We sell cleaning appliances for homes and want a robot vacuum with a roller mop that sweeps, vacuums and washes in one pass.
Our docking station is already in production, and the robot must work with it.

1. Volume: 300,000 a year. Factory cost: at most 130 dollars, packed.
2. Suction: 13 kPa at the fan, on hard floor and carpet.
3. On carpet the wet mop must hang at least 7 mm above the plane on which the wheels run.
4. Along a wall on one side, washing must reach to within 10 mm of the wall. In a square corner, sweeping must reach to within 10 mm of the corner.
5. Away from corners, soft bristles may stand out at most 45 mm, since they catch cables and fringes.
6. Body at most 390 mm across and 110 mm tall, to pass under furniture. Mass at most 6 kg.
7. Speed at least 0.25 m/s. It must cross 20 mm door sills.
8. Running time: at least 45 minutes at a full load of 80 W.
9. Capacity: 200 ml of dust, 90 ml of clean water, 70 ml of dirty water.
10. Station: two charging pins (20 V, 2 A) 48 mm apart and 84 mm above the floor, with the water filler midway between them. Its drain meets the underside 20 mm ahead of the rear edge and 42.5 mm right of centre. It sucks dust out through the floor opening and guides the robot in by infrared.
11. It must stop at stairs and notice a frontal touch of 10 N.
12. Owners must clean the bin, dirty tank, mop and main brush without tools. Expect hair, lint and standing water.
13. We mould plastics and assemble by hand with power screwdrivers. Our largest sheet-metal press is 35 tonnes.

The designer's answer:

**What a room does to the robot**

I plan for 5.3 kg, or 52 N. Two driven wheels carry nearly all of it, and a caster in front takes the rest. The worst cases are a sill, a wet mop dragging behind the axle, and blows on whatever reaches past the body.

The body is round, so that it can turn on the spot beside a wall. It is 353 mm wide, 351.5 mm long and 98 mm tall. The 23 mm lidar sits behind a window in the bumper. On the roof it would bring the height to 121 mm, past the limit of 110.

**Reaching the wall and the corner**

The mop needs a bay behind the wheels, where a circle is already narrowing. Even in a 390 mm body, a fixed roller whose rear edge lies 119 mm behind centre ends at √(195² − 119²) = 155 mm, which is 40 mm short of the wall line. So the roller slides out by 50 mm.

The corner sets a similar problem. A fixed side brush that comes within 10 mm of it must always stand out 63 mm, and only 45 is allowed. I put the brush on an arm of 39.75 mm that swings 60°. Its bristles stand out 69 mm when swung out and 38 mm when parked.

**Wheels that hang from the front**

On the right, the mop bay starts 10 mm behind the tyre. Each wheel therefore hangs on an arm that pivots 54 mm ahead of its axle, with 25 mm of travel. A 12.5 N spring acts 37 mm above the pivot and gives 12.5 × 37 / 54 = 9 N at the wheel. That is less than the wheel's share of the weight, so the arm rests on its upper stop and the body does not bob.

On hard floor the mop drags with about 10 × 0.6 = 6 N. The rated 0.3 N m at a 35 mm radius gives 8.6 N per wheel, 17 N in all. A 260-size brushed motor drives four spur stages, 106:1, to 80 rpm. Brushless motors would also do, but the cost aim rules them out everywhere except in the fan.

Cost also decides the gears. The early ones are moulded in acetal and nylon. At the 1 N m peak, the last mesh carries 1 / 0.016 = 62 N, or about 56 MPa at the tooth root (62 / (4.6 × 0.8 × 0.3)). That is too much for repeated use in acetal, so only the last pair is sintered steel. The axle runs in a sintered bronze bush.

**A mop that slides, lifts and wrings itself**

The roller is 48 mm in diameter and 180 mm long. Its 25 mm planetary gearmotor sits inside it, because a 62 mm motor at the end would take a third of the washing width. Pressed down with about 10 N, the pile needs roughly 10 × 0.6 × 0.024 = 0.14 N m, and the scraper needs more. The motor is rated at 0.25 N m, which leaves 0.11 for the scraper, to be measured on a wet pile.

Sixteen nozzles wet the pile. A stainless scraper wrings it into a tray, and a slotted screen keeps hair from the pickup. The carrier and tray are PBT-GF30, which hardly swells in water.

The carrier hangs from a die-cast zinc carriage on two 6 mm steel rods. Only the front rod guides. The rear one floats in wider saddles, so the two cannot bind. A rack and pinion moves the carriage, and a clutch slips at 0.14 N m. At the 5.6 mm pinion radius that is 25 N, so a blow on the extended mop does not break teeth. The side-brush arm uses the same clutch.

A crank of 5 mm throw lifts the mop 10 mm through a steel bridge. Springs (9 N when raised), carrier and water come to about 15 N, or 0.075 N m. The gearmotor is rated at 0.08 and limited to 0.25 N m.

**Dust, air and water**

The main brush turns at 1,200 rpm behind an opening of 150 by 33 mm. Its 385-size motor drives through 8:1. The brush unit floats on two pivots to follow carpet, and a rubber bellows joins it to the bin. Air passes the bin, a pleated filter and a duct to a bought 55 W blower. A rubber flap shuts the bin's inlet at rest. The fan bends it up, and the station bends it down.

The clean tank stays in the robot and is filled by the station. An air pump holds the dirty tank under vacuum, which draws water from the tray. A membrane keeps water out of that pump.

**Balance and battery**

Eight 18650 cells give 14.4 V × 5.2 Ah = 75 Wh. Four would last 28 minutes at 80 W. The pack lies ahead of the main brush, but the mop and tanks pull the centre of mass back to an estimated 3 mm ahead of the axles when full. The caster would then carry about 1 N, and the robot could rear up as it starts. A 230 g steel bar at the front left raises that to 7 mm and 3 N.

**Materials and processes at 300,000 a year**

This volume pays for moulds with slides. The chassis is one PC-ABS V0 moulding that holds bearings, pockets and screw bosses. The bottom cover is PC-ABS V0 too, because it lies under the battery: ABS costs less, but it is not a flame-retardant grade, and a failing cell could set it alight. Bumper, top frame, tanks and bin are polycarbonate. Gear cases and most mop mouldings are PBT-GF30. Edges on which mould halves shut lean 3°.

Sheet parts are flat blanks, at most 2.5 mm thick. The bridge needs the most force, about 225 mm × 2.5 mm × 400 MPa = 225 kN or 23 tonnes, which suits the 35-tonne press. The caster stem, axles and charging studs are headed from wire. Motors, pumps, optics, ball bearings and screws are bought.

**Leads that follow the mop**

The feed hose and the roller's wires roll in a loop above the fan, whose bend moves by half the 50 mm stroke. The dirty-water hose is corrugated and stretches. Both shells' leads have slack for opening.

**Building and opening it**

Gearboxes are built at the bench. Brush unit, wheels, mop carriage, clean tank, fan and board go into the chassis from above. The swing arm, the mop carrier, the battery and the bottom cover come from below. The top frame closes it. The water filler is screwed into that frame from behind with a rubber-faced driver, since its nut sits in a pocket under the roof and cannot turn. The battery is reached by taking off the side brush and undoing eight cover screws. The lid is magnetic, and the main brush comes out after two hand latches are slid.

**Check against the brief**

- Cost: not costed. Brushed motors, moulded gears and the shared clutch serve it; parts, labour and packing must be priced against the 130 dollars.
- Suction: blower rated at 13 kPa; with the ducts, to be tested.
- Mop height: met, 8 mm (at least 7). The lift is 10 mm, but the rear sits 2 mm low with the arms on their stops.
- Wall: met, 5 + 3 = 8 mm (at most 10). The roller's pull tab touches first, 5 mm beyond the body line, and the pile's end is rounded by 3 mm.
- Corner: met, 73 − 69 = 4 mm (at most 10). Parked bristles: met, 38 mm (at most 45).
- Size: met, 353 by 98 mm, or 358 across with the mop out (at most 390 by 110). Mass: 5.3 kg planned (at most 6), to be weighed.
- Speed: met, 80 / 60 × 0.22 m = 0.29 m/s (at least 0.25).
- Sill: not shown yet. The bumper's edge is at 24 mm and peak wheel force is 57 N; the pull needed at a 20 mm edge must be worked out, and grip is to be tested.
- Running time: met with new cells, as 75 / 80 gives 56 minutes (at least 45); to be tested with aged cells, which give barely 45 at 80% capacity, with nothing to spare.
- Dust: met, 57 × 134 × 30.5 mm less 12 ml for inlet and rims = 220 ml (at least 200). Clean water: met, 32 × 102 × 30.8 mm = 100 ml at the sensor, of which the outlet, 2 mm above the tank's floor, can draw about 94 (at least 90); 1 mm of level is 3 ml, so the sensor's trip point must be checked. Dirty water: about 78 ml estimated, to be tested.
- Station: pin spacing (48 mm), height and drain position (175 − 155 = 20 mm, and 42.5 mm) met; two receivers take its infrared beacon. With the wheel arms on their stops the rear sits almost 3 mm low. Pins and filler are therefore 87 mm up in the level body, which puts them 84 mm above a flat floor; at 84 they would end up at 81. The filler's nut then reaches 2 mm into the roof, whose pocket for it leaves 1.8 mm of plastic. Docking and emptying to be tested.
- Touch: the two bumper springs give 5 N at full travel, half of the 10 N, so a frontal touch is met. Stairs: five cliff sensors, to be tested.
- Tool-free cleaning: met for the four items. The side brush needs a screwdriver. Hair, lint and standing water: screen and motor seals are drawn, to be tested.

Still open: the caster is lightly loaded with full tanks. The rated 17 N lifts it if the centre of mass is over 52 × 7 / 17 = 21 mm up, as it is, so the controller must ramp each start. The dirty tank is smaller than the clean one, as the brief allows; when full, it stops the water pump.

design.py (build123d, millimetres) builds the pieces and their assembly, and ends with product, the parts list, where each made piece names the folder of its shop programs. Its other words: bodies: what moves as one, the first standing still; joins: how the copies of a body hold; joints: a tree, each at 0 in the pose drawn; stops: copies that meet at the end of a range; couples: gears, screws, belts and cables; followers: pushed along until they touch; springs: their two ends; cables: drawn only; order: each copy with the way it comes from, and how far; show: about six seconds of the product at work; bends: pressed aside as the other moves; limbs: a latch, tab or flap that bends as part of its piece; yearly: how many are made in a year; spec: the ratings, loads, sizes and flows of such a product; drives: what moves each axis; tools: tool points with their payload. Part 1 of 5:

FILE: design.py
"""Robot vacuum with a sliding roller mop.

Pieces are drawn in the robot's frame: x forward, y to its left, z up from the floor that it drives on."""
from functools import cache
from math import acos, atan2, cos, degrees, dist, pi, radians, sin, sqrt, tan

from build123d import *


# Moulding and fits
DRAFT, SHUT_OFF = 0.6, 3  # the second on edges along which a mould's halves shut on each other
CORNER, TIGHT_CORNER = 1, 0.5  # inside corners between walls, and where a neighbour stands close
VESTIGE = 0.5  # the room that what is left of a gate needs
SHELL, WALL, THIN = 3.2, 2.5, 2.0
PLAY = 0.2  # running clearance on a diameter
PRESS, LIGHT_PRESS, HARD_PRESS = 0.05, 0.02, 0.08  # interference on steel: usual, in brittle plastic, in acetal
PILOT, CLEAR, BOSS = 2.3, 3.2, 6.4  # ST2.9: pilot hole, clearance hole, boss
SMALL_PILOT, SMALL_CLEAR, SMALL_BOSS = 1.7, 2.4, 4.8  # ST2.2
SIDES = (1, -1)  # left, right

# Body
BODY_R, BUMPER_R, HEIGHT = 175, 176.5, 98
BELLY, FLAT_R, RAMP = 12, 142, 20  # flat underside, and the cone round it that climbs sills
COVER_R, COVER_T = 167, 2.2
SEAM_X, LEG_X, LEG_Y = 39.5, -41, 130.3  # where the bottom cover ends
RIM_R, RIM_X = 171.8, -12  # chassis rim, from there rearward
SKIRT_R, SKIRT_AT, UNDER, DECK, FRONT_WALL = 166.3, (-2.3, 0), 26.7, 39, 70  # front deck, and the edges of its walls
ROOF, LID_Z, LID_R, RIB_PITCH = 90, 94, 166, 15  # top frame
LABELS = ((67.5, 101.5, -56, 56), (-47, -19, -45, 41))
DISH = ((143, -91), (121, -75.5), (98, -76.5), (71, -80), (50, -96), (42, -118), (46, -138), (62, -149), (88, -158), (130, -150))
DISH_AT, DISH_Z = (100, -122), 19
CLIFFS = ((157.5, 17.5), (157.5, -17.5), (159, 78.8), (159, -78.8), (161, 122.6))  # radius, bearing
CLIFF_W, CLIFF_L, CLIFF_EAR = 10, 29, 21
CARPET_AT, CARPET_Z = (122, -49.5), 19
COVER_SCREWS = ((124, 62, 16.5), (124, -62, 16.5), (88.5, 107.5, 16.5), (74, -87.5, 19.5), (-12, 156.5, 22), (-12, -156.5, 22), (-33.5, 141, 20), (-33.5, -141, 20))  # x, y, seat
TOWERS, TOWER_Z = ((-145, 79), (-145, -79)), 83  # deep holes for the top frame's rear screws
POSTS, POST_Z = ((75, 135), (75, -135), (-28, 155), (-28, -155)), 47
WEEP_HOLES = ((-78, 77), (-98.5, 77))  # outlets of the clean tank's overflow and of the air pump
MAGNETS, MAGNET = ((20, 118), (20, -118), (-128, 0)), (6, 2)
NOTCH_AT, NOTCH, NOTCH_Z = 160, (150, 185, -15, 15), 86  # finger room under the lid's edge: bearing, plan, floor
ROOF_RIBS = (((-44, 20, 101, 133), 81.5), ((-40, 12, -133, -101), 81.5), ((24, 62, 100, 145), 86), ((-18, 36, 148, 158), 52), ((-150, -128, -66, -40), 77), ((-136, -116, 88, 98), 62),
             ((-88, -50, 123, 135), 70), ((-16, 0, -158, -148), 52), ((66, 120, 80, 110), 87.5), ((66, 120, -110, -80), 87.5))  # field, lower edge
FLOOR_RIBS = ((-138, -127, -74, -36), (-138, -127, 30, 72))
KEY_AT, POWER_AT, POWER_THROW = (100, 0), (109, -17), 3  # start key, and the main switch under the lid
LEAD_HOLES, LEAD_HOLE = ((144, 37), (144, -37), (119, -40), (31, 154), (31, -154)), 9  # pass the plugs of the bottom cover's sensors

# Bumper
BUMPER_Z, BUMPER_END, BUMPER_IN, BUMP = 24, -6, 173.5, 3
STRIP_R, STRIP_SCREW_R = 167.3, 170.3
LONG_STRIP, SHORT_STRIP = (-35, 90.5), (-90.5, -63.5)  # bearings of their ends
LONG_STRIP_SCREWS, SHORT_STRIP_SCREWS = (-32, -10.5, 10.5, 41, 65, 85.5), (-68, -85.5)
STRIP_SLOT = 0.02  # a strip's middle screw places it; the other holes are longer by this for each degree from there, for uneven shrinkage
TAB_Y, TAB_X, GUIDE_X, GUIDE_R, SIDE_BUMP = 119, 90, 100, 2, 1.4
BUMPER_SPRING_X, BUMPER_SPRING_Y, BUMPER_SPRING_Z = 78, 122, 43.5
BUMP_SWITCH = (88.5, 107.5, 44)
LIDAR_WINDOW, CAMERA_WINDOW, EDGE_WINDOW = (-134, 134, 72, 86), (-23, 23, 46, 60), (12, 38, 74, 86)  # across, then up
PANE_LEDGE, LEDGE_TIP = 1.4, (112.4, 131)

# Caster
CASTER_X, CASTER_WELL, CASTER_ROOF, CASTER_TOP = 130.5, 26, 26.8, 42
TRAIL, CASTER_R, CASTER_W, CASTER_TURN = 14, 10, 20, 10
STEM_SEAT = 12

# Wheel modules, drawn for the left side about the arm's pivot
TYRE_R, TYRE_IN, TYRE_OUT, RIM, BLOCKS = 35, 104, 126, 30.5, 18
PIVOT_X, ARM = 47, 54
DROP, LIFT = 31, 28  # the arm hangs DROP below level and rises by LIFT
WELL = ((-47, 101.8), (63.5, 101.8), (63.5, 143.3), (-27.5, 143.3), (-27.5, 131), (-47, 131))
WELL_REAR = -44
ARM_FACE, ARM_FLOOR, ARM_SPLIT, ARM_OUT = 127.6, 129.4, 139, 140.8
ARM_PINS, CASE_PINS, SIDE_PINS = (127.6, 127.2, 127.2), (83.3, 85.2), (22.8, 22)  # the ends of the gear pins that are pressed in
AXLE_HEX, AXLE_SHANK = 9, [(0, 3), (3, 3), (3, 28.4), (2.6, 28.9), (0, 28.9)]
NOSE_Y, AXLE_BUSH = 115, (9, 6.06, 12)
SLEEVE_R, TRUNNION_R = 14, 4
HORN_TIP, HORN_W, HORN_T, HORN_PAD, SHELF, HOOD = 9.5, 9, 3, 1.6, 67.5, 78.5
HOOK_X, HOOK_TOP = -22, 81
HOUSING_SCREWS = ((68.6, 112), (55.3, 148.9), (-33.5, 141))
DROP_SWITCH = (31, 130.5, 79.5)
FLAG_RISE, FLAG_R, FLAG_Y = 5, 2.4, 135.3  # on the horn, above the spring's eye: the drop switch sees it at full drop

# Gears as (module, teeth); pinions have a shift of +0.3 and wheels of -0.3; all run in grease
SHIFT, BACKLASH, GEAR_PIN, PIN_L, LONG_PIN_L = 0.3, 0.16, 2, 12, 14
PIN_GRIP, PIN_SEAT, PIN_SPARE, LEAD_IN = 1.98, 2.03, 0.6, 0.3  # a pin is pressed into the case; its cover slips over it and leaves room for the longest
PIN_SLOT, COVER_CLEAR = 0.3, 2.6  # the last pin places a gear cover; the other seats are slots that point at it, and the screws have room
HUB_GATE = 3  # the radius at which a cluster gear is gated on its hub
MOTOR_PINION = (0.5, 12)
WHEEL_TRAIN = ((MOTOR_PINION, (0.5, 32)), ((0.5, 12), (0.5, 40)), ((0.6, 12), (0.6, 43)), ((0.8, 12), (0.8, 40)))  # 106:1
BRUSH_TRAIN = (((0.6, 11), (0.6, 44)), ((0.8, 12), (0.8, 28)), ((0.8, 28), (0.8, 24)))  # 8:1
GEAR_PLAY, PUNCH_FLAT = 0.3, 0.15  # along the pins; at the end of a sintered chamfer
SIDE_STAGE = (MOTOR_PINION, (0.5, 41))  # three of them, 40:1
SERVO_PINION, SECTOR = (0.8, 14), (0.8, 44)
CLUTCH_FLANGE, CLUTCH_RING, CLUTCH_FACE = (9, 1.5), (6, 6.6, 4), 4.2  # a tolerance ring (bore, outside, width) lets a servo's pinion slip at 0.14 N m

# Main brush
BRUSH_X, BRUSH_Z, BRUSH_R, BRUSH_Y, BRUSH_HALF = 41, 20, 20, -3.7, 73
CORE_R, LOBES, LOBE_H, TWIST = 15.8, 12, 1.9, 62
FRAME = (-9.9, 63.5, -96.5, 84)  # housing and guard
OPENING = (25, 58.5, -79, 71.5)
BRUSH_GAP = 98.5  # half the chassis opening
GUARD_Z, GUARD_TOP, RAMP_X = 7, 9.5, 51
RAMP_SCREWS, RAMP_SEAT = ((59.5, 70.5), (59.5, -81)), 12.2
RAMP_SLOTS = (0.6, 0)  # the left hole is longer by this, for uneven shrinkage
TONGUES = ((-93, -86), (76.2, 81.2))
GUARD_MID, LATCH_X, LATCH_Y, PAD_Y = -4.5, 2.8, 44.5, 77
LIP, LIP_ENDS, PAD = ((21.8, GUARD_Z), (22.3, 3), (23.2, 3), (OPENING[0], GUARD_Z)), (-87, 78), (-3.2, 3.2, -5, 5)
FLOAT_X, FLOAT = 4, 8  # pivot on the motor's axis, degrees
THROAT, THROAT_Z = (19, 33, -28, 19), 44
CASE_FACE, CASE_FLOOR, CASE_SPLIT, CASE_OUT = 84.5, 86.3, 94.9, 96.6
CASE_EARS, CASE_SCREWS, CASE_SEAT = ((-1.5, 19.3), (13, 53), (55, 17.3)), ((32, 79), (48, 79)), 48
HUB_BEARING, STUB_BEARING, HUB_BEARING_Y = (15, 21, 4), (4, 7, 2.5), 85.7  # 6702 and MR74: bore, outside, width
DRIVE_SQUARE, SOCKET_SQUARE = 8.5, 9
IDLER_BOSS = 4  # the cluster's teeth pass it
IDLE_Y, IDLE_L, IDLE_BORE_L, END_PLAY = -83.4, 10.75, 8.2, 0.1  # the idle bearing holds the brush endwise, between the plug's nose and the pin's head
IDLE_PIN, IDLE_PIN_L, IDLE_HEAD = 3, 15.5, (5, 1.2)
GUARD_LATCH, TRAY_LATCH = (12, 10, 18.6, 13.5, 10), (10, 13, 12.3, 6.8, 20.5)  # knob across and along, bolt tip, recess ahead and behind
LATCH_TRAVEL, LATCH_TAIL, LATCH_SPRING = 4, 12, 11
LATCH_CAP, LATCH_CAP_LAP = (9.9, 11.3), 1.5  # its two faces above the knob, and its lap at each end

# Side brush
SWING_AT, SWING_OUT, SWING = (112, -90), -70, 60
SWING_Z, SWING_SPLIT, SWING_TOP = 22, 33, 34.8
SWING_EARS, SWING_EAR_R, SWING_MOTOR_AT = (250, 305), 17.6, 40
HUB_R, SWEEP_R, SPOKE_R, SIDE_TURN, DROOP = 12, 67, 33, 27.5, 10
SHAFT_END, HUB_SEAT, SIDE_BOSSES = 11, 9.4, (26.7, 23.7)  # the bosses carry the clusters
PLUG_FLAT = 3.05  # on the hub's plug: it has the gate, and lets a blade in
SWING_SWITCH, SWING_WINDOW, SWING_STOP = (89, -78, DECK), (92.6, -89.5), (20.5, 108)  # the switch sees the screw in an ear of the arm at each end of the swing

# Mop
ROLLER_X, ROLLER_Z, ROLLER_R, ROLLER_IN, ROLLER_OUT, TUBE_R = -95, 24, 24, 54, -126.5, 18.2
BAY = ((-52, -190), (-52, 64), (-110.5, 64), (-125.5, 54), (-125.5, -190))
BAY_Z = 64
CARRIER = ((-53, -129), (-53, 61.5), (-109.5, 61.5), (-122.5, 53), (-122.5, -121), (-113, -129))
FRONT_SHELF, CARRIER_TOP, REAR_SHELF = 42, 51.5, 48
TRAY, TRAY_Z, TRAY_TOP, TRAY_LATCH_Y = (-70.5, -55.3, -126.5, 54.2), 8, 26, -116.5
TUBE_ENDS = (ROLLER_OUT + 1.5, ROLLER_IN - 0.6)  # the inner end lies back in the pile, and has the gate
STROKE, MOP_LIFT = 50, 10
NOZZLES, NOZZLE_X, NOZZLE_PITCH, NOZZLE_INLET = 16, -115, 10.8, 24
SCRAPER_Z, SCRAPER_SCREWS = 30, ((-66, -112), (-66, -36), (-66, 34))
SCRAPER, SCRAPER_NECK, SCRAPER_T = (ROLLER_X + ROLLER_R - 3.3, -61.5, ROLLER_OUT + 2, ROLLER_IN - 1), -66, 0.8
TRAY_LIP = ((-70.3, 21), (-72.1, 25.3), (-72.1, TRAY_TOP), (-71.2, TRAY_TOP), (-69.3, 23.4), (-69.3, 21))  # lies in the pile just under the scraper
TRAY_STOPS, TRAY_STOP_X, TRAY_RISE = ((-127.5, -124.9), (53.4, 60)), (-66.6, -65.2), 0.4  # ribs over the tray's ends hold it down against the pile's drag
SCREEN, SCREEN_Z, SCREEN_T, SCREEN_PEGS = (-68.9, -56.9, -91.5, 52.5), 18, 1.2, (-84, -34, 45)
POD_SCREWS, POD_SCREW_R, POD_NOSE, BUNG_Y, BUNG_HOLES = (30, 120, 315), 17.3, -22, 46, 3
PICKUP_AT, PICKUP_TOP, ELBOW_Z = (-60.5, -20), 44, 48
NOZZLE_D, SPOUT = 0.6, (-109.8, 51.6)
THRUST_RIBS, THRUST_X, GUIDE_RIB_X, THRUST_Z = (-100, -10), -122.7, -52.8, 20  # guide the carrier fore and aft, and take the roller's drag off the lift posts
CAP_KEY = (-72, -67.5, 30.5, 36.5)
LIFT_X, LIFT_POSTS, LIFT_BUSH, POST_L = -68, (5, -75), (62.5, 76), 35
RODS, ROD_D, ROD_Z = ((-56, -143, 22), (-122, -57, 22)), 6, 73  # x, from, to
ROD_FLOAT = (0.05, 0.45)  # the front rod guides; the rear one finds its place in wider saddles
BUSH_D, BUSH_L, BUSH_BORE = 8, 10, 6.2
POST_BUSH_L, POST_BUSH_BORE = 6, 6.5  # short and wide, so that either end of the mop can rise alone
SERVO_X, SERVO_Z, LIFT_Y, SLIDE_Y, RACK_X = -83, 79, -35, -62, -113
CAP_SCREWS, RACK_SCREWS = ((-95, -24.8), (-95, -48.5)), ((-107, -114), (-107, -58))
HOME_SWITCH, LIFT_SWITCH = (-86, 15.5, 71), (-76.4, -12, 75.5)  # the second sees the crank pass
CRANK_WEBS, CRANK_END, CRANK_HUB_R, CRANK_PIN_R = ((7, 9.5), (16.8, 19)), 22.5, 3, 2  # from the gearmotor's face
BRIDGE_T, BRIDGE_EDGE, BRIDGE_ROOM = 2.5, 5.5, 1  # thickness, from a post to the edge, and room at the end of the lift gearmotor's shaft
FEED_X, FEED_SLOT = -113.6, (-24, 59)  # the feed hose and the roller's lead travel in this slot

# Water
TANK_Y, TANK_WING, TANK_X, TANK_R, TANK_SEAM_R, TANK_STEP, TANK_TOP = 56, 72, -148, 162, 167, 22.3, 72
LOBE_X, LOBE_Y, LOBE_R, DRAIN_X, DRAIN_R, DRAIN_Z = -156, 42.5, 12.5, -155, 8.5, 19.5
PORT_X, PORT_Y, PORT_Z, SPIGOT_TIP = -141, 10, 63, -153
PORT_SCREWS = ((PORT_X, 22.3), (PORT_X, -22.3))
CLEAN_TANK, CLEAN_TOP = (-49.2, -12.8, -98.2, 8), 52.8
CLEAN_PORTS = ((-40, -81), (-22, -90), (-31, -90))  # outlet, refill, overflow
HOSE, BARB, SLIM_BARB, WIDE_BARB = 4.5, (3.8, 4.2, 1.6), (3.2, 3.6, 1.6), (4.7, 5.2, 2.6)  # for tube 3 x 4.5 and the corrugated hose of 4 bore: shank, crest, bore
MEMBRANE_AT, TANK_SWITCH, LEVEL_SENSOR = (-124, 44, 77), (-132, -28, 60), (16, 9, 5)
CLEAN_FULL, DIRTY_FULL = CLEAN_TOP - 4.8, PORT_Z - 4  # the levels at which the tanks' sensors trip
PUMP_X, PUMP_Y, PUMP_Z, PUMP_R, CLAMP_AT = (-81, -103), (24, 60), 76, 8, (-92, 42, 82)
CONTACT = [(0, -6), (1.2, -6), (1.5, -5.6), (1.5, 0), (3.2, 0), (3.2, 1.2), (2.8, 1.6), (0, 1.6)]
CONTACT_Y, CONTACT_Z, PANEL_X = 24, 87, -172  # with the wheel arms on their stops the rear sits 3 lower
DOCK_EYE_Y, DOCK_EYE_Z = 13, 84  # the receivers' bodies just pass under the roof

# Air
BIN_WELL, BIN_Z = (-39, 47, -70, 70), 57
BIN_GRIP, BIN_GRIP_Z = (-8, 16, 66, 83), 78  # finger room at each end of the bin
RISER, RISER_RIM, DUCT_TOP = (-38.2, -22, 22, 67), 3.2, 36
FILTER, FILTER_X = (-67, 67, BIN_Z + WALL, 85), (-24.5, -12.5)  # it stands across the bin: across, then up
FLAP, FLAP_Z, FLAP_T = (THROAT[0] - 3.3, THROAT[1] - 0.4, THROAT[2] + 0.4, THROAT[3] - 0.4), 66, 0.8
GASKET, FAN_GASKET = 3, (36, 26)
STRIP, STRIP_GAP = (2, 3), 1.4  # sponge strip, thick and wide, and the gap that it seals
BELLOWS_WALL, BELLOWS_TOP = 1, BIN_Z + 0.35
DUCT_SCREWS = ((-30, 18.8), (-20, 84))
FAN_AT, FAN_R, FAN_EAR_R, FAN_EARS, FAN_SEAT = (-86, 104), 32, 37, (45, 195, 240), 38

# Electrics
BATTERY, BATTERY_Z, BATTERY_TOP = (70, 108, -66, 71), 29.6, 70.6
BATTERY_PAD, BATTERY_PAD_T, BATTERY_SOCKET, BATTERY_WAY = (76, 102, -55, 55), 1.5, (83.5, 93.5, 52, 62), (81, 96, 75.5, 81.5)
BOARD, BOARD_Z, BOARD_T = (53, 115, -96, 96), 77, 1.6
BOARD_SCREWS = ((73, -58), (104, -58), (73, 62), (104, 62), (88, 0))
PLUGS = {"left wheel": (74, 96, 90), "brush": (90.5, 96, 90), "battery": (104.5, 96, 90), "fan": (53, 84, 180), "mop": (53, -83.5, 180), "right wheel": (75, -96, 270), "side brush": (97, -96, 270),
         "dock": (115, 75.4, 0), "roller": (115, 61.5, 0), "pumps": (115, 52, 0), "rear sensors": (115, 40.7, 0), "left sensors": (115, 28, 0), "lidar": (115, -36, 0), "camera": (115, -47.3, 0),
         "right sensors": (115, -61, 0), "edge": (115, -73.5, 0), "speaker": (115, -82.3, 0)}  # middle of the mouth, and the way it faces
PEG_HOLES = ((104.5, 91.1), (57.9, 81.65), (57.9, 86.35))  # of the Micro-Fit sockets
SINK, SINK_BASE, SINK_PAD = (55, 114, -90, 77), 3, 1
LIDAR_SCREWS, LIDAR_Z = ((124, 29), (124, -29)), 66
CAMERA_SCREWS = ((141, 15), (141, -15))
EDGE_SCREWS, EDGE_SEAT = ((8, -152), (42, -152)), 85
SPEAKER_AT = (33, -104)
SWITCH_EAR, SWITCH_PEG = 3.5, 8.5
BALLAST, BALLAST_H, BALLAST_SCREWS = (70, 124, 82, 104), 25, ((80, 93), (114, 93))  # keeps the caster down with the mop raised and the dirty tank full

WHEEL_COIL, BUMPER_COIL, LIFT_COIL, LATCH_COIL = (8, 0.9), (5, 0.4), (8.4, 0.5), (3.8, 0.35)  # springs: outside, wire
WHEEL_COILS, WHEEL_FREE, HOOK_REACH = 44, 53, 9.3  # free inside its hooks, which reach round post and horn; 12.5 N at ride height, 9 N at the wheel
MOTOR_R, MOTOR_L, MOTOR_HOLES = 12, 27, 8.5  # 260 can
BIG_MOTOR_R, BIG_MOTOR_L, BIG_MOTOR_HOLES = 13.85, 38, 8  # 385 can
N20_L, N20_GEARS, N20_ENCODER, N20_HOLES, N20_SHAFT = 24, 9, 7, 4.5, 10

STAND = Location(Plane(origin=(0, 0, BODY_R), x_dir=(0, 0, 1), z_dir=(0, 1, 0)))


# ---------------------------------------------------------------- sketches and features

def polar(r, angle, at=(0, 0)):
    return at[0] + r * cos(radians(angle)), at[1] + r * sin(radians(angle))


def bearing(a, b):
    return degrees(atan2(b[1] - a[1], b[0] - a[0]))


def filled(wire):
    face = Face(wire)
    return Sketch([face if face.normal_at().Z > 0 else -face])


def outline(points, r=0):
    shape = filled(Wire.make_polygon(points))
    return filled(shape.face().fillet_2d(r, shape.vertices()).outer_wire()) if r else shape


def rect(x0, x1, y0, y1, r=0, grow=0):
    (x0, x1), (y0, y1) = sorted((x0, x1)), sorted((y0, y1))
    return outline([(x0 - grow, y0 - grow), (x1 + grow, y0 - grow), (x1 + grow, y1 + grow), (x0 - grow, y1 + grow)], r)


def disc(r, at=(0, 0)):
    return filled(Wire.make_circle(r, Plane((at[0], at[1], 0))))


def discs(r, places):
    return [disc(r, at) for at in places]


def hexagon(flats):
    return outline([polar(flats / sqrt(3), 60 * k) for k in range(6)])


def long_hole(at, d, extra, angle):
    """A hole that is longer by extra in the direction of the angle."""
    return hull(*[(polar(s * extra / 2, angle, at), d / 2) for s in SIDES]) if extra else disc(d / 2, at)


def wedge(a0, a1, r=260):
    return outline([(0, 0), *[polar(r, a0 + (a1 - a0) * k / 4) for k in range(5)]])


def hull(*circles):
    """Outline round circles (centre, radius) that are listed counter-clockwise."""
    pairs = list(zip(circles, circles[1:] + circles[:1]))
    normals = [bearing(a, b) - degrees(acos((ra - rb) / dist(a, b))) for (a, ra), (b, rb) in pairs]
    edges = []
    for k, ((a, ra), (b, rb)) in enumerate(pairs):
        n, turn = normals[k], (normals[(k + 1) % len(pairs)] - normals[k]) % 360
        edges += [Edge.make_line(polar(ra, n, a), polar(rb, n, b)), Edge.make_three_point_arc(*[polar(rb, n + turn * t, b) for t in (0, 0.5, 1)])]
    return filled(Wire(edges))


def faces_of(sketch):
    return [f for s in sketch for f in faces_of(s)] if isinstance(sketch, (list, tuple)) else list(sketch.faces())


def union(*sketches):
    first, *rest = faces_of(sketches)
    return Sketch(faces_of(first.fuse(*rest)))


def grown(sketch, by):
    return filled(sketch.face().outer_wire().offset_2d(by, kind=Kind.INTERSECTION))


def both(sketch):
    """A sketch of the left side with its mirror image."""
    return [sketch, *[-f.mirror(Plane.XZ) if f.mirror(Plane.XZ).normal_at().Z < 0 else f.mirror(Plane.XZ) for f in faces_of(sketch)]]


def prism(sketch, a, b, draft=None, on=Plane.XY):
    """Extrusions from level a to level b that narrow on the way; walls up to 3 high have no draft."""
    draft = (DRAFT if abs(b - a) > 3.01 else 0) if draft is None else draft
    base, way, solids = on.offset(a), on.z_dir * (1 if b > a else -1), []
    for face in faces_of(sketch):
        solid = Solid.extrude(face.moved(base.location), way * abs(b - a))
        walls = [f for f in solid.faces() if abs(f.normal_at().dot(way)) < 0.5]
        solids.append(solid.draft(walls, Plane(base.origin, z_dir=way), draft) if draft else solid)
    return solids


def prism_y(sketch, a, b, draft=None):
    """The same for a sketch in (x, z), from y = a to y = b."""
    return prism(sketch, -a, -b, draft, Plane.XZ)


def prism_x(sketch, a, b, draft=None):
    """The same for a sketch in (y, z), from x = a to x = b."""
    return prism(sketch, a, b, draft, Plane.YZ)


def at_level(shape, level, on=Plane.XY):
    """The edges that lie in a level."""
    return [e for e in shape.edges() if all(abs((e @ t - on.origin).dot(on.z_dir) - level) < 1e-4 for t in (0, 0.3, 1))]


def at_level_y(shape, y):
    return at_level(shape, -y, Plane.XZ)


def hollow(sketch, a, b, r=CORNER, on=Plane.XY):
    """A prism whose end at level b is rounded: a pocket with a fillet round its floor."""
    return [solid.fillet(r, at_level(solid, b, on)) for solid in prism(sketch, a, b, on=on)]


def hollow_y(sketch, a, b, r=CORNER):
    return hollow(sketch, -a, -b, r, Plane.XZ)


def corners_of(part, edges, least=0):
    """Those of the edges, longer than least, at which two faces meet in a sharp inside corner."""
    sides, solid = {}, part.solid()
    for face in solid.faces():
        for edge in face.edges():
            sides.setdefault(edge, []).append(face)
    normals = {e: [face.normal_at(e @ 0.5) for face in sides[e]] for e in edges if e.length > least}
    return [e for e, (a, *b) in normals.items() if b and a.get_angle(b[0]) > 25 and solid.is_inside(e @ 0.5 + (a - b[0]) * 0.05)]


def eased(sketch, r):
    """The sketch with its corners rounded."""
    face = sketch.face()
    kinks = [v for v in face.vertices() if 25 < Vector.get_angle(*[e.tangent_at(Vector(v)) for e in face.edges() if v in e.vertices()]) < 155]
    return Sketch([face.fillet_2d(r, kinks)])


def spun(points):
    """A solid of revolution about z from its (radius, z) profile."""
    return Solid.revolve(Face(Wire.make_polygon([(r, 0, z) for r, z in points])), 360, Axis.Z)


def solids_of(things):
    return [s for t in things for s in solids_of(t)] if isinstance(things, (list, tuple)) else list(things.solids())


def put(*things):
    add(solids_of(things))


def take(*things):
    add(solids_of(things), mode=Mode.SUBTRACT)


def keep(thing):
    add(solids_of(thing), mode=Mode.INTERSECT)


def less(thing, *others):
    return [piece for s in solids_of(thing) for piece in solids_of(s.cut(*solids_of(others)))]


def common(thing, other):
    return [piece for s in solids_of(thing) for t in solids_of(other) for piece in solids_of(s.intersect(t) or [])]


def placed(place, things):
    return [s.moved(place) for s in solids_of(things)]


def pins(d, places, a, b):
    """Plain holes or pins along z."""
    return prism(discs(d / 2, places), a, b, 0)


def pilots(places, a, b, d=PILOT):
    """Cored holes for thread-forming screws that enter at level a."""
    return prism(discs(d / 2 + lean(min(abs(b - a), 10)) / 2, places), a, b)


def pins_y(d, places, a, b):
    return prism_y(discs(d / 2, places), a, b, 0)


def pin_seat(d, depth, flat=0):
    """A seat with a lead-in, which ends in a flat if it is sintered; z = 0 is its mouth."""
    return spun([(0, 0), (d / 2 + flat + LEAD_IN, 0), *[(d / 2 + flat, LEAD_IN)] * (flat > 0), (d / 2, LEAD_IN), (d / 2, depth), (0, depth)])


def pin_slot(depth):
    """A gear pin's seat in a cover, long along x; z = 0 is its mouth."""
    return prism(long_hole((0, 0), PIN_SEAT, PIN_SLOT, 0), 0, depth, 0) + prism(long_hole((0, 0), PIN_SEAT + 2 * LEAD_IN, PIN_SLOT, 0), 0, LEAD_IN, 45)


def pin_seats_y(d, places, mouth, floors):
    return [placed(on_y(at, mouth, 1 if floor > mouth else -1), pin_seat(d, abs(floor - mouth))) for at, floor in zip(places, floors)]


def barb(size, length):
    """A hose barb along z."""
    shank, crest, _ = size
    return spun([(0, -0.5), (shank / 2, -0.5), (shank / 2, length - 3.3), (crest / 2, length - 3), (shank / 2 - 0.15, length), (0, length)])


def flipped(piece):
    """The other hand of a piece."""
    with BuildPart() as other:
        put(piece.mirror(Plane.XZ))
    return other.part


def lean(height, angle=DRAFT):
    return height * tan(radians(angle))


def teeth(gear, shift):
    """Involute gear of 20 degrees, one tooth on +x."""
    m, z = gear
    base, tip, root = m * z / 2 * cos(radians(20)), m * (z / 2 + 1 + shift), m * (z / 2 - 1.25 + shift)
    involute = lambda r: tan(acos(min(base / r, 1))) - acos(min(base / r, 1))
    half = lambda r: degrees((pi / 2 + 2 * shift * tan(radians(20)) - BACKLASH) / z + involute(m * z / 2) - involute(r))
    start, edges = max(base, root), []
    flank = (start, (start + tip) / 2, tip)
    for k in range(z):
        rise, fall = [polar(r, 360 * k / z - half(r)) for r in flank], [polar(r, 360 * k / z + half(r)) for r in flank[::-1]]
        edges += [Edge.make_three_point_arc(*rise), Edge.make_line(rise[2], fall[0]), Edge.make_three_point_arc(*fall)]
        gap = [fall[2], polar(start, 360 * (k + 1) / z - half(start))]
        if start > root:
            gap[1:1] = [polar(root, 360 * k / z + half(start)), polar(root, 360 * (k + 1) / z - half(start))]
        edges += [Edge.make_line(p, q) for p, q in zip(gap, gap[1:])]
    return filled(Wire(edges))


def centres(stage):
    (m, a), (_, b) = stage
    return m * (a + b) / 2


def ratio(*stages):
    return 1 if not stages else stages[0][1][1] / stages[0][0][1] * ratio(*stages[1:])


def between(a, ra, b, rb, side):
    """The point ra from a and rb from b, left (1) or right (-1) of the line a to b."""
    return polar(ra, bearing(a, b) + side * degrees(acos((ra ** 2 + dist(a, b) ** 2 - rb ** 2) / (2 * ra * dist(a, b)))), a)


def phases(stages, axes, last=0):
    """The angle of each shaft of a train at which its teeth mesh."""
    turns = [last]
    for ((_, za), (_, zb)), a, b in list(zip(stages, axes, axes[1:]))[::-1]:
        turns.insert(0, (bearing(a, b) - 180 / za - (turns[0] - bearing(b, a)) * zb / za) % 360)
    return turns


def on_y(at, y, way=1, turn=0):
    """A place whose z points along way * y and whose x is turned from +x toward +z."""
    return Location(Plane(origin=(at[0], y, at[1]), x_dir=(cos(radians(turn)), 0, sin(radians(turn))), z_dir=(0, way, 0)))


def on_x(x, at, way=1, turn=0):
    """A place whose z points along way * x and whose x is turned from +y toward +z."""
    return Location(Plane(origin=(x, at[0], at[1]), x_dir=(0, cos(radians(turn)), sin(radians(turn))), z_dir=(way, 0, 0)))


def on_z(at, z, way=1, turn=0):
    return Location(Plane(origin=(at[0], at[1], z), x_dir=(cos(radians(turn)), sin(radians(turn)), 0), z_dir=(0, 0, way)))


# ---------------------------------------------------------------- sizes that follow

WHEEL_AXES = [(0, 0), polar(centres(WHEEL_TRAIN[0]), 145)]
WHEEL_AXES.append(polar(centres(WHEEL_TRAIN[1]), 155, WHEEL_AXES[1]))
WHEEL_AXES += [between(WHEEL_AXES[2], centres(WHEEL_TRAIN[2]), (-ARM, 0), centres(WHEEL_TRAIN[3]), 1), (-ARM, 0)]
AXLE = WHEEL_AXES[4]
ARM_EARS = [polar(21, 270 - DROP, AXLE), (-38, 18.8), polar(11.8, -20)]
HORN_AT = 90 + LIFT / 2 - DROP  # upright at half travel
HORN_THROW = (SHELF - DECK) * tan(radians(LIFT / 2))
HORN_SLOT = (PIVOT_X - HORN_THROW - HORN_W / 2 - 0.02, PIVOT_X + HORN_THROW + HORN_W / 2 / cos(radians(LIFT)))
SPRING_Y, SPRING_Z = ARM_OUT - HORN_T / 2, SHELF + HORN_TIP
BRUSH_AT, FLOAT_AT = (BRUSH_X, BRUSH_Z), (FLOAT_X, DECK)
BRUSH_AXES = [FLOAT_AT, polar(centres(BRUSH_TRAIN[0]), -50, FLOAT_AT)]
BRUSH_AXES += [between(BRUSH_AXES[1], centres(BRUSH_TRAIN[1]), BRUSH_AT, centres(BRUSH_TRAIN[2]), 1), BRUSH_AT]
SIDE_AXES = [(k * centres(SIDE_STAGE), 0) for k in range(4)]
SWING_SERVO = polar(centres((SERVO_PINION, SECTOR)), SWING_MOTOR_AT, SWING_AT)
PARKED = polar(SIDE_AXES[3][0], SWING_OUT - SWING, SWING_AT)
ROLLER_AT, ROLLER_MID = (ROLLER_X, ROLLER_Z), (ROLLER_IN + ROLLER_OUT) / 2
FAN_SCREWS = [polar(FAN_EAR_R, a, FAN_AT) for a in FAN_EARS]
WHEEL_SCREWS = [(x, s * y) for s in SIDES for x, y in HOUSING_SCREWS]
BUMP_SWITCHES = [on_z((BUMP_SWITCH[0], s * BUMP_SWITCH[1]), BUMP_SWITCH[2]) for s in SIDES]
DROP_SWITCHES = [on_z((DROP_SWITCH[0], s * DROP_SWITCH[1]), DROP_SWITCH[2]) for s in SIDES]
HOME_SWITCH_AT, LIFT_SWITCH_AT, SWING_SWITCH_AT, TANK_SWITCH_AT = (on_z(at, at[2], turn=turn) for at, turn in ((HOME_SWITCH, 0), (LIFT_SWITCH, -90), (SWING_SWITCH, -75), (TANK_SWITCH, 180)))
POST_FOOT = LIFT_BUSH[1] - POST_L
CEILING = BAY_Z + SHELL
FLOOR = BELLY + SHELL
PACK_TOP = BATTERY_Z + BATTERY[1] - BATTERY[0]


def skin(r):
    """Height of the underside at a radius."""
    return BELLY + max(r - FLAT_R, 0) * tan(radians(RAMP))


def above(lift):
    """All that lies more than lift above the underside."""
    return spun([(0, BELLY + lift), (FLAT_R, BELLY + lift), (185, skin(185) + lift), (185, 120), (0, 120)])


def cliff_place(r, angle):
    """Origin on top of a cliff window's collar; the sensor's screw lies toward the rear."""
    return on_z(polar(r, angle), skin(r + CLIFF_W / 2) + 3.3, turn=angle + 180 * (angle > 0))


def cliff_collar():
    return prism(rect(-CLIFF_W / 2, CLIFF_W / 2, -CLIFF_L / 2, CLIFF_L / 2, 3, 1.8), -10, 0) + prism(disc(SMALL_BOSS / 2, (0, -CLIFF_EAR)), -10, 6)


def cliff_holes():
    return prism(rect(-CLIFF_W / 2, CLIFF_W / 2, -CLIFF_L / 2, CLIFF_L / 2, 1.5), -10, 0.1) + pins(SMALL_PILOT, [(0, -CLIFF_EAR)], -1, 6)


def switch_peg(place):
    return placed(place, pins(1.6, [(SWITCH_PEG, 0)], -0.5, 2))


def switch_seat(place, foot):
    """Boss, rib and peg for an optical switch, standing on level foot."""
    return placed(place, prism(union(disc(BOSS / 2), rect(0, SWITCH_PEG + 1.6, -1.4, 1.4)), foot - place.position.Z, 0)) + switch_peg(place)


# ---------------------------------------------------------------- shells

def dish(lift=0):
    """The bowl that the side brush runs in."""
    rim = lambda size, z: Wire([Edge.make_spline([(DISH_AT[0] + (x - DISH_AT[0]) * size, DISH_AT[1] + (y - DISH_AT[1]) * size, z + lift) for x, y in DISH], periodic=True)])
    return Solid.make_loft([rim(1.04, BELLY - 1), rim(0.82, 16.5), rim(0.55, DISH_Z)])


@cache
def make_bottom_cover():
    plan = union(rect(SEAM_X, 180, -180, 180), both(outline([(LEG_X + 0.2, LEG_Y), (-27, LEG_Y), (-27, WELL[2][1]), (SEAM_X, WELL[2][1]), (SEAM_X, 180), (LEG_X + 0.2, 180)])))
    notch = union(outline([(141, -91.5), (127, -95.5), (109, -112.5), (98, -113), PARKED, (78.5, -131.5), (87, -139.5), (88, -150), (110, -170), (165, -110)]), disc(HUB_R + 1.4, PARKED))
    plan = (plan & disc(COVER_R)) - notch - rect(0, 66.9, -97.5, 98.2)
    caster = (CASTER_X, 0)
    with BuildPart() as cover:
        put(less(above(0), dish()))
        take(less(above(COVER_T), dish(COVER_T)))
        keep(prism(plan, 0, 40, 0))
        put(common(prism(disc(CASTER_WELL + COVER_T, caster), BELLY, CASTER_ROOF + THIN), above(1)))
        fillet(corners_of(cover, [e for e in cover.edges() if dist(tuple(e @ 0.5)[:2], caster) < CASTER_WELL + 3]), TIGHT_CORNER)
        inside = prism(disc(9, CARPET_AT), BELLY + 1, CARPET_Z)
        inside += [placed(cliff_place(*c), cliff_collar()) for c in CLIFFS[:4]]
        inside += [prism(disc(5, (x, y)), BELLY, seat + THIN) for x, y, seat in COVER_SCREWS]
        inside += prism([rect(BATTERY[0] + 2, BATTERY[1] - 6, y - 0.8, y + 0.8) for y in (-38, 42)], BELLY + 1, BATTERY_Z)  # carry the battery
        inside += prism(disc(6, SWING_AT) - disc(4.4, SWING_AT), BELLY + 1, SWING_Z - PLAY)  # carries the swing arm
        put(less(common(inside, above(1)), dish(1)))
        put(prism(disc(4.5, caster), CASTER_ROOF + 1, CASTER_TOP))
        fillet(corners_of(cover, at_level(cover, CASTER_ROOF + THIN)), CORNER)
        take(hollow(disc(CASTER_WELL, caster), BELLY - 1, CASTER_ROOF), prism(disc(2.15, caster), CASTER_ROOF, 34.5), prism(disc(2.15, caster), CASTER_TOP, 34.3))
        take([placed(cliff_place(*c), cliff_holes()) for c in CLIFFS[:4]], prism(disc(6.9, CARPET_AT), BELLY - 1, CARPET_Z + 1))
        take([prism(disc(3.3, (x, y)), BELLY - 1, seat) + pins(CLEAR, [(x, y)], seat, seat + 3) for x, y, seat in COVER_SCREWS])
        take(prism(rect(*LABELS[0], 2), BELLY - 1, BELLY + 0.3))
        take([prism_y(outline([(SEAM_X - 0.2, 14.3), (SEAM_X + 4.4, 17), (SEAM_X - 0.2, 17)]), s * 126, s * 142, 0) for s in SIDES])  # room for the hanging arm
    return cover.part


def tank_foot(grow=0):
    """The part of the dirty tank that shows in the underside."""
    lobes = both(union(disc(LOBE_R + grow, (LOBE_X, LOBE_Y)), rect(-190, LOBE_X, LOBE_Y - LOBE_R - grow, LOBE_Y + LOBE_R + grow)))
    return union(lobes, rect(-190, -150, -LOBE_Y, LOBE_Y) - disc(TANK_R - grow))


def deck_room(grow=0):
    """Plan of the hollow under the deck."""
    well = outline([(-60, 100), (65.7, 100), (65.7, 145.6), (-29.8, 145.6), (-29.8, 133.2), (-60, 133.2)])
    return (disc(SKIRT_R - THIN + grow, SKIRT_AT) & rect(LEG_X - grow, 180, -180, 180)) - rect(-60, 69.2, -BRUSH_GAP - 4, BRUSH_GAP + 4, 0, -grow) - both(grown(well, -grow) if grow else well)


def cover_room():
    """Where the deck's walls stop short of the bottom cover; its steps lean"""
    plan = union(rect(SEAM_X, 250, -250, 250), both(rect(LEG_X + 0.2, 50, LEG_Y - 2, 150)), both(rect(RIM_X + 2, 50, 140, 250)))
    return prism(grown(plan, 0.4), BELLY - 1, UNDER, SHUT_OFF + 1)


def swing_way():
    """The swing arm's way out through the skirt; its edges lean"""
    return prism(wedge(-60, -35) - disc(SKIRT_R - 7), DECK - WALL, BELLY, -SHUT_OFF)


def bay_mouth():
    """The cone on which the mop bay's walls end"""
    return prism(disc(RIM_R + 0.5), BELLY, CEILING, SHUT_OFF)


def chassis_deck():
    """The raised front deck with its skirt, the two wheel wells and the battery box."""
    frames = outline([(-50, BRUSH_GAP), (67, BRUSH_GAP), (67, 146), (-30, 146), (-30, 133.5), (-50, 133.5)])
    block = union((disc(SKIRT_R, SKIRT_AT) & rect(LEG_X - WALL, 180, -180, 180)) - rect(-60, 67, -BRUSH_GAP, BRUSH_GAP), both(frames))
    box, edge = rect(67 + lean(DECK - BELLY), BATTERY[1] + 3.7, BATTERY[2] - 3.7, BATTERY[3] + 3.7), SKIRT_R - lean(DECK - BELLY)
    gates = [rect(0, 190, -25, 25), *both(rect(0, 190, TAB_Y - 8, TAB_Y + 8)), rect(-8, 7, -190, 190)]  # for the optics and the bumper's tabs
    wall = less(prism(disc(edge, SKIRT_AT), DECK, FRONT_WALL), hollow(disc(SKIRT_R - 2.4, SKIRT_AT), FRONT_WALL, DECK, TIGHT_CORNER))
    with BuildPart() as deck:
        put(prism(block, BELLY, DECK), prism(box, DECK, BATTERY_TOP))
        fillet(corners_of(deck, at_level(deck, DECK)), CORNER)
        put(prism(disc(SLEEVE_R + 2.4, SWING_AT), DECK - 1, 50))
        fillet(corners_of(deck, at_level(deck, DECK)), TIGHT_CORNER)
        take(hollow(eased(deck_room() - box, 1.5 * CORNER), BELLY - 1, DECK - WALL))
        take(cover_room(), prism(both(rect(LEG_X - 0.1, 50, 140, 180)), BELLY - 1, UNDER))
        take(prism(both(grown(outline(WELL), 0.2)), DECK + 1, BELLY - 1))
        take(swing_way())
        put(prism([(wedge(a - 3, a + 3) & disc(170)) - disc(SKIRT_R - 1, SKIRT_AT) for a in (-77, -21, 0, 26, 53, 75)], UNDER, UNDER + WALL))  # hold the bumper down
        put(common(wall, prism(rect(-20, 180, -180, 180) - gates, DECK, FRONT_WALL)))
    return deck.part

@cache
def make_chassis():
    plan = union(rect(-190, LEG_X, -190, 190), rect(-50, SEAM_X - PLAY, -102, 102), rect(-190, RIM_X, -190, 190) - disc(COVER_R + 0.3))
    plan = plan - rect(-10, 70, -BRUSH_GAP - 1, BRUSH_GAP + 1) - both(rect(WELL_REAR, 70, 102, LEG_Y - PLAY))
    bay, caster = outline(BAY), (CASTER_X, 0)
    with BuildPart() as chassis:
        # floor, rim and deck
        put(spun([(0, BELLY), (FLAT_R, BELLY), (RIM_R, skin(RIM_R)), (RIM_R - lean(9), 32), (RIM_R - 2.1, 32), (RIM_R - 2.3, skin(RIM_R - 2.3) + SHELL), (FLAT_R, FLOOR), (0, FLOOR)]))
        fillet(corners_of(chassis, chassis.edges()), CORNER)
        keep(prism(plan, 0, 40, DRAFT))
        take(less(prism(rect(BAY[3][0] - 1.5, BAY[0][0] + 1.5, -190, -100), 40, BELLY), bay_mouth()))
        walls = [chassis_deck(), common(prism(grown(bay, WALL), BELLY, CEILING), bay_mouth())]
        walls += prism(both(rect(LEG_X - WALL + 0.5, LEG_X - 0.3, 155, 170) & disc(RIM_R - 1)), BELLY, 31)
        walls += prism(rect(-12.5, -10, -BRUSH_GAP - 1, BRUSH_GAP + 1), BELLY + 1, 24)
        walls += prism(rect(CLEAN_TANK[0] - 1, CLEAN_TANK[1] + 1, CLEAN_TANK[3], CLEAN_TANK[3] + 1.6), BELLY + 1, 24)
        walls += placed(cliff_place(*CLIFFS[4]), cliff_collar()) + prism(discs(5.9, TOWERS), BELLY, TOWER_Z)
        walls += prism(discs(BOSS / 2, DUCT_SCREWS), BELLY, DUCT_TOP - THIN) + prism(discs(BOSS / 2, FAN_SCREWS), BELLY, FAN_SEAT)
        walls += prism(discs(5, PORT_SCREWS), BELLY, 19) + switch_seat(TANK_SWITCH_AT, FLOOR - 1)
        walls += prism(discs(BARB[1] / 2, WEEP_HOLES), FLOOR - 1, FLOOR + 7, 1.5)
        walls += [prism(lattice(*field), BELLY, 60) for field in FLOOR_RIBS] + prism([(wedge(*span) & disc(RIM_R - 1.6)) - disc(RIM_R - 4.4) for span in ((106, 132), (147, 153), (207, 221))], BELLY, BAY_Z)
        put(common(walls, above(0.5)))
        fillet(corners_of(chassis, at_level(chassis, FLOOR), 25), TIGHT_CORNER)

        # bosses and seats on the deck
        put([prism(union(disc(BOSS / 2, (x, y)), *[rect(x, -29, y - 1.8, y + 1.8)] * (x < -30)), DECK - 1, max(seat + THIN, 0)) for x, y, seat in COVER_SCREWS])
        hanging = [(x, s * y) for x, y in HOUSING_SCREWS[:2] for s in SIDES] + [*CAMERA_SCREWS, *BALLAST_SCREWS, SWING_SWITCH]
        put(prism(discs(BOSS / 2, hanging), DECK - 1, DECK - 9), prism(both(rect(HOUSING_SCREWS[1][0] - 1.8, HOUSING_SCREWS[1][0] + 1.8, 145, 147)), DECK - 1, DECK - 8.3),
            prism(discs(BOSS / 2, POSTS), DECK - 1, POST_Z), [switch_seat(at, DECK - 1) for at in BUMP_SWITCHES], switch_peg(SWING_SWITCH_AT),
            prism(discs(4.8, LIDAR_SCREWS), DECK - 1, LIDAR_Z), prism(discs(BOSS / 2, BOARD_SCREWS), BATTERY_TOP - 1, BOARD_Z),
            prism(both(disc(GUIDE_R, (GUIDE_X, TAB_Y))), DECK - 1, 45), prism(disc(1.5, polar(*SWING_STOP, SWING_AT)), DECK - 1, SWING_SPLIT - 2))
        seat = rect(BUMPER_SPRING_X - 1.6, BUMPER_SPRING_X + 6, BUMPER_SPRING_Y - 4.4, BUMPER_SPRING_Y + 4.4) - rect(BUMPER_SPRING_X, 99, BUMPER_SPRING_Y - 2.9, BUMPER_SPRING_Y + 2.9)
        put(prism(both(seat), DECK - 1, 47), placed(on_z(SWING_SERVO, 0, turn=SWING_MOTOR_AT + 90), prism(rect(-7.8, 7.8, -6.8, 6.8, 1) - rect(-6.1, 6.1, -5.1, 5.1), DECK - 1, 45)))

        # seats on the mop bay's ceiling
        saddles = [rect(x - ROD_D / 2 - 1.75 - play, x + ROD_D / 2 + 1.75 + play, y - way * 1.6, y + way * 3) for (x, y0, y1), play in zip(RODS, ROD_FLOAT) for y, way in ((y0, 1), (y1, -1))]
        put(prism(saddles, CEILING - 1, ROD_Z + 2.5), prism([rect(-110, -74, y - 0.9, y + 0.9) for y in (PUMP_Y[0] + 3, PUMP_Y[1] - 3)], CEILING - 1, PUMP_Z - 3),
            prism(disc(BOSS / 2, CLAMP_AT), CEILING - 1, CLAMP_AT[2]), switch_seat(HOME_SWITCH_AT, CEILING - 1))
        mx, my, mz = MEMBRANE_AT
        cradle = prism([rect(mx - 3, mx + 3.6, my + s * 2.2, my + s * 4.4) for s in SIDES], CEILING - 1, mz - 0.2) + prism(rect(mx - 2.8, mx + 3.4, my - 2.6, my + 2.6), CEILING - 1, mz - 5)
        put(less(cradle, pins_y(4.06, [(mx, mz)], my - 5, my + 5), pins_y(13.06, [(mx, mz)], my - 2.1, my + 2.1)))
        put(prism([rect(-110, -74, y, y + way * 1.7) for y, way in ((PUMP_Y[0] - 0.15, -1), (PUMP_Y[1] + 0.15, 1))], CEILING - 1, PUMP_Z - 6))
        take([prism(rect(x - ROD_D / 2 - play, x + ROD_D / 2 + play, y0 - 0.15, y1 + 0.15), ROD_Z + 3, ROD_Z - ROD_D / 2) for (x, y0, y1), play in zip(RODS, ROD_FLOAT)],
             pins_y(2 * PUMP_R + 0.1, [(x, PUMP_Z) for x in PUMP_X], PUMP_Y[0], CLAMP_AT[1] - 6), prism([rect(x - PUMP_R, x + PUMP_R, CLAMP_AT[1] + 6, PUMP_Y[1], 0, 0.12) for x in PUMP_X], PUMP_Z, PUMP_Z - PUMP_R))

        # pockets from below
        take(hollow(outline(BAY, 1.8), BELLY - 1, BAY_Z), hollow(rect(*BATTERY, 1.6, 1), UNDER - 1, BATTERY_TOP - THIN), prism(disc(CASTER_WELL + 3, caster), BELLY, CASTER_ROOF + WALL))
        take(prism(tank_foot(0.3), BELLY, 34))
        take(prism(rect(-190, -150, -TANK_Y - 0.4, TANK_Y + 0.4), 40, TANK_STEP - 0.1))
        take(prism(discs(3.8, TOWERS), BELLY, TOWER_Z - THIN), prism(discs(3.2, PORT_SCREWS), BELLY - 1, 17), prism(discs(2.9, LIDAR_SCREWS), UNDER, LIDAR_Z - 9),
             prism(disc(SLEEVE_R + 0.15, SWING_AT), SWING_TOP, 51), placed(cliff_place(*CLIFFS[4]), cliff_holes()), prism(rect(*LABELS[1], 2), BELLY - 1, BELLY + 0.3),
             prism_y(outline([(-16, BELLY - 0.35), (-9, BELLY - 1), (-9, BELLY + 2.1)]), -BRUSH_GAP + 1.5, BRUSH_GAP - 1.5, 0))

        put(prism(discs(SMALL_BOSS / 2, RACK_SCREWS), BAY_Z + 1, BAY_Z - 2), prism([rect(BAY[3][0] - 1, THRUST_X + lean(BAY_Z + 1 - THRUST_Z), y - 1.5, y + 1.5) for y in THRUST_RIBS], BAY_Z + 1, THRUST_Z),
            prism([rect(GUIDE_RIB_X - lean(BAY_Z + 1 - THRUST_Z), BAY[0][0] + 1, y - 1.5, y + 1.5) for y in THRUST_RIBS], BAY_Z + 1, THRUST_Z))
        put(common(prism(both(rect(TANK_X - 12, TANK_X - 1, 13, 15)), BELLY, TANK_STEP - 0.1), above(0.5)))  # carry the dirty tank

        # slots, cable ways and bearing halves
        slots = [rect(LIFT_X - 5.7, LIFT_X + 5.7, LIFT_POSTS[1] - STROKE - 5.3, LIFT_POSTS[0] + 5.3, 3), rect(-71, -57, 27, 58, 3), rect(FEED_X - 2.8, FEED_X + 2.8, *FEED_SLOT, 2.5)]
        take(prism(slots, BAY_Z, CEILING))
        ways = [disc(4.9, caster), *discs(LEAD_HOLE / 2, LEAD_HOLES), rect(*BATTERY_WAY, 1.5), disc(2.2, SWING_SERVO), disc(2, SWING_WINDOW)]
        take(prism(ways, DECK - 2.7, DECK + 0.2), pins(1.8, motor_holes(SWING_MOTOR_AT, N20_HOLES, SWING_SERVO), DECK - 3, DECK + 1), prism(discs(BARB[2] / 2, WEEP_HOLES), BELLY, FLOOR + 7))
        take([wheel_bearings(s) for s in SIDES], prism(hull(*[(at, 1.9) for at in motor_holes(SWING_MOTOR_AT, N20_HOLES, SWING_SERVO)]), DECK - 3, DECK - THIN))

        # screw holes
        take([pilots([(x, y)], seat + THIN, seat + THIN + 8.2) for x, y, seat in COVER_SCREWS], pilots(WHEEL_SCREWS + [*CAMERA_SCREWS, *BALLAST_SCREWS, SWING_SWITCH], DECK, DECK - 7.6),
             pilots(POSTS, POST_Z, DECK - 1.5), [placed(at, pilots([(0, 0)], 0, -6.6)) for at in (*BUMP_SWITCHES, TANK_SWITCH_AT)], pilots(LIDAR_SCREWS, LIDAR_Z, LIDAR_Z - 10), pilots(BOARD_SCREWS, BOARD_Z, BATTERY_TOP - THIN - 0.5),
             pins(CLEAR, TOWERS, TOWER_Z - 3, TOWER_Z), pins(CLEAR, PORT_SCREWS, 16, 20), pilots(DUCT_SCREWS, DUCT_TOP - THIN, 22), pilots(FAN_SCREWS, FAN_SEAT, 26),
             pilots([CLAMP_AT], CLAMP_AT[2], CEILING + 4), pilots([HOME_SWITCH], HOME_SWITCH[2], BAY_Z - 1), pins(SMALL_PILOT, RACK_SCREWS, BAY_Z - 3, CEILING + 1))
    return chassis.part


def wheel_bearings(side):
    """Split bearings between chassis and wheel housing: the arm's two journals and the brush housing's pivot."""
    pivot, inner = [(PIVOT_X, DECK)], (side * (BRUSH_GAP - 1), side * 103)
    return pins_y(2 * SLEEVE_R + PLAY, pivot, *inner) + pins_y(2 * TRUNNION_R + PLAY, pivot, side * 142, side * 146.6) + pins_y(6 + PLAY, [FLOAT_AT], *inner)


def vent_slots():
    return [rect(101 + 4.5 * k, 103.4 + 4.5 * k, 40, 58) for k in range(6)]


def rear_panel():
    return rect(-32, 32, CONTACT_Z - 7, CONTACT_Z + 7, 3)


def panel_holes():
    return prism_x([*discs(1.5 - LIGHT_PRESS / 2, [(s * CONTACT_Y, CONTACT_Z) for s in SIDES]), disc(3.1, (0, CONTACT_Z)), *discs(2.55, [(s * DOCK_EYE_Y, DOCK_EYE_Z) for s in SIDES])], -180, -168.5, 0)


def lattice(x0, x1, y0, y1):
    """Crossed ribs in a field."""
    xs, ys = ([a + 1.2 + (b - a - 2.4) * k / n for n in [round((b - a) / RIB_PITCH)] for k in range(n + 1)] for a, b in ((x0, x1), (y0, y1)))
    return rect(x0, x1, y0, y1) - [rect(a + 1.2, b - 1.2, c + 1.2, d - 1.2, CORNER) for a, b in zip(xs, xs[1:]) for c, d in zip(ys, ys[1:])]


def lid_notch(grow=0):
    return rect(*NOTCH, 5 + grow, grow).moved(Rot(0, 0, NOTCH_AT))


def frame_openings():
    """The places of the bumper, the mop and the dirty tank in the top frame's wall."""
    front = less(prism(rect(RIM_X - 0.5, 190, -190, 190), BUMPER_Z - 2, HEIGHT - 4, SHUT_OFF), prism(disc(LID_R + 3 + lean(HEIGHT - 14)), HEIGHT - 4, 10))
    mop = prism(rect(BAY[3][0] + 0.3, BAY[0][0] - 0.3, -190, -100), BAY_Z, 10, -SHUT_OFF)  # the edges of these two lean
    tank = prism_x(rect(-TANK_WING, TANK_WING, 10, 99), -140, -220, -SHUT_OFF)
    return front, mop, common(tank, prism(disc(250), 10, TANK_TOP + THIN + 0.3, 0))


@cache
def make_top_frame():
    low, top_r, wall_r = skin(RIM_R) + 0.3, BODY_R - lean(HEIGHT - 23), BODY_R - 2.7
    rod_stops = [(x, y) for x, y0, y1 in RODS for y in (y0 + 1.6, y1 - 1.6)]
    with BuildPart() as frame:
        put(spun([(0, ROOF), (LID_R + 2.2, ROOF), (LID_R + 2.3, HEIGHT - WALL), (wall_r - lean(72), HEIGHT - WALL), (wall_r, low), (BODY_R - 0.8, low), (BODY_R, low + 1.2),
                  (top_r, HEIGHT), (LID_R, HEIGHT), (LID_R - 0.05, LID_Z), (0, LID_Z)]))
        fillet(frame.edges().filter_by(GeomType.CIRCLE).group_by(Axis.Z)[-1].sort_by(SortBy.RADIUS)[-1], 2.5)
        put(prism(rect(*BIN_WELL, 6, SHELL), ROOF + 1, BIN_Z - THIN), prism(both(rect(*BIN_GRIP, 5, WALL)), ROOF + 1, BIN_GRIP_Z - WALL))
        fillet(corners_of(frame, frame.edges().filter_by_position(Axis.Z, 0, ROOF + 0.1)), CORNER)
        fillet(corners_of(frame, at_level(frame, LID_Z) + at_level(frame, HEIGHT - WALL)), TIGHT_CORNER)
        take(frame_openings())
        put(prism([(wedge(*span) & disc(LID_R + 2)) - disc(LID_R - 1) for span in ((104, 148), (212, 221), (231, 256))], ROOF + 1, BAY_Z + 4))
        fillet(corners_of(frame, [e for e in at_level(frame, ROOF) if dist(tuple(e @ 0.5)[:2], (0, 0)) < LID_R], 20), CORNER)
        put(prism(discs(5.6, POSTS), ROOF + 1, POST_Z), prism(discs(BOSS / 2, TOWERS), ROOF + 1, TOWER_Z),
            prism(discs(BOSS / 2, EDGE_SCREWS), ROOF + 1, EDGE_SEAT), prism(disc(15.8, SPEAKER_AT) - disc(14.1, SPEAKER_AT), ROOF + 1, ROOF - 5),
            prism([rect(x - 2.2, x + 2.2, y - 1, y + 1) for x, y in rod_stops], ROOF + 1, ROD_Z + ROD_D / 2 + 0.1),
            common(prism(rect(-180, PANEL_X + 2.8, -35, 35), HEIGHT - 1, TANK_TOP + THIN + 0.5), prism(disc(BODY_R - 2), 70, HEIGHT - 1, 0)))
        put([prism(lattice(*field), ROOF + 1, depth) for field, depth in ROOF_RIBS],
            common(prism(lid_notch(WALL), HEIGHT - 1, NOTCH_Z - WALL), spun([(0, 70), (BODY_R - 2, 70), (BODY_R - 2, HEIGHT - 1), (LID_R + 1, HEIGHT - 1), (LID_R + 1, ROOF + 1), (0, ROOF + 1)])))
        take(hollow(rect(*BIN_WELL, 4), HEIGHT, BIN_Z, TIGHT_CORNER), hollow(both(rect(*BIN_GRIP, 3)), HEIGHT, BIN_GRIP_Z), prism(lid_notch(), HEIGHT + 1, NOTCH_Z), prism(discs(3.8, POSTS), HEIGHT, POST_Z + THIN), pins(MAGNET[0] + 0.1, MAGNETS, LID_Z - MAGNET[1], HEIGHT))
        take(prism(union(disc(9, SPEAKER_AT), rect(SPEAKER_AT[0] - 6, SPEAKER_AT[0] + 5, -170, SPEAKER_AT[1])) & disc(LID_R - 0.2), LID_Z - 1.2, LID_Z + 1))  # leads the sound to the gap round the lid
        take(prism([rect(*THROAT, 4, 6), rect(*RISER, 2, 0.3)], BIN_Z - 2.5, BIN_Z + 0.5), pins(CLEAR, POSTS, POST_Z - 1, POST_Z + 3), pins(PILOT, TOWERS + EDGE_SCREWS, 80, ROOF + 2.6),
             prism(disc(7.02, KEY_AT), ROOF, LID_Z), prism(rect(LIFT_X - 6, LIFT_X + 6, LIFT_POSTS[1] - STROKE - 6, LIFT_POSTS[0] + 6, 3), ROOF, ROOF + 1.5),
             pins(2, [SPEAKER_AT, *[polar(7, 45 * k, SPEAKER_AT) for k in range(8)]], ROOF - 1, HEIGHT))
        take(placed(Pos(*POWER_AT), prism(rect(-5, 5, -8, 8, 3), LID_Z, LID_Z - 2.4) + prism(rect(-2.2, 2.2, -2.2 - POWER_THROW / 2, 2.2 + POWER_THROW / 2, 0.5), ROOF - 0.5, LID_Z - 2)))
        take(prism_x(vent_slots(), -150, -112), prism_x(rear_panel(), -180, PANEL_X), panel_holes())
        take(prism(rect(PANEL_X + 3, PANEL_X + 21.5, -4.8, 4.8, TIGHT_CORNER), ROOF - 0.5, ROOF + 2.2))  # the filler's nut slides in here, and cannot turn
    return frame.part


@cache
def make_lid():
    with BuildPart() as lid:
        put(prism(disc(LID_R - 0.9), LID_Z, HEIGHT))
        chamfer(lid.edges().group_by(Axis.Z)[-1], 0.5)
        take(pins(MAGNET[0] + 0.1, MAGNETS, ROOF, LID_Z + MAGNET[1]), prism(disc(7.35, KEY_AT), LID_Z, HEIGHT))
    return lid.part
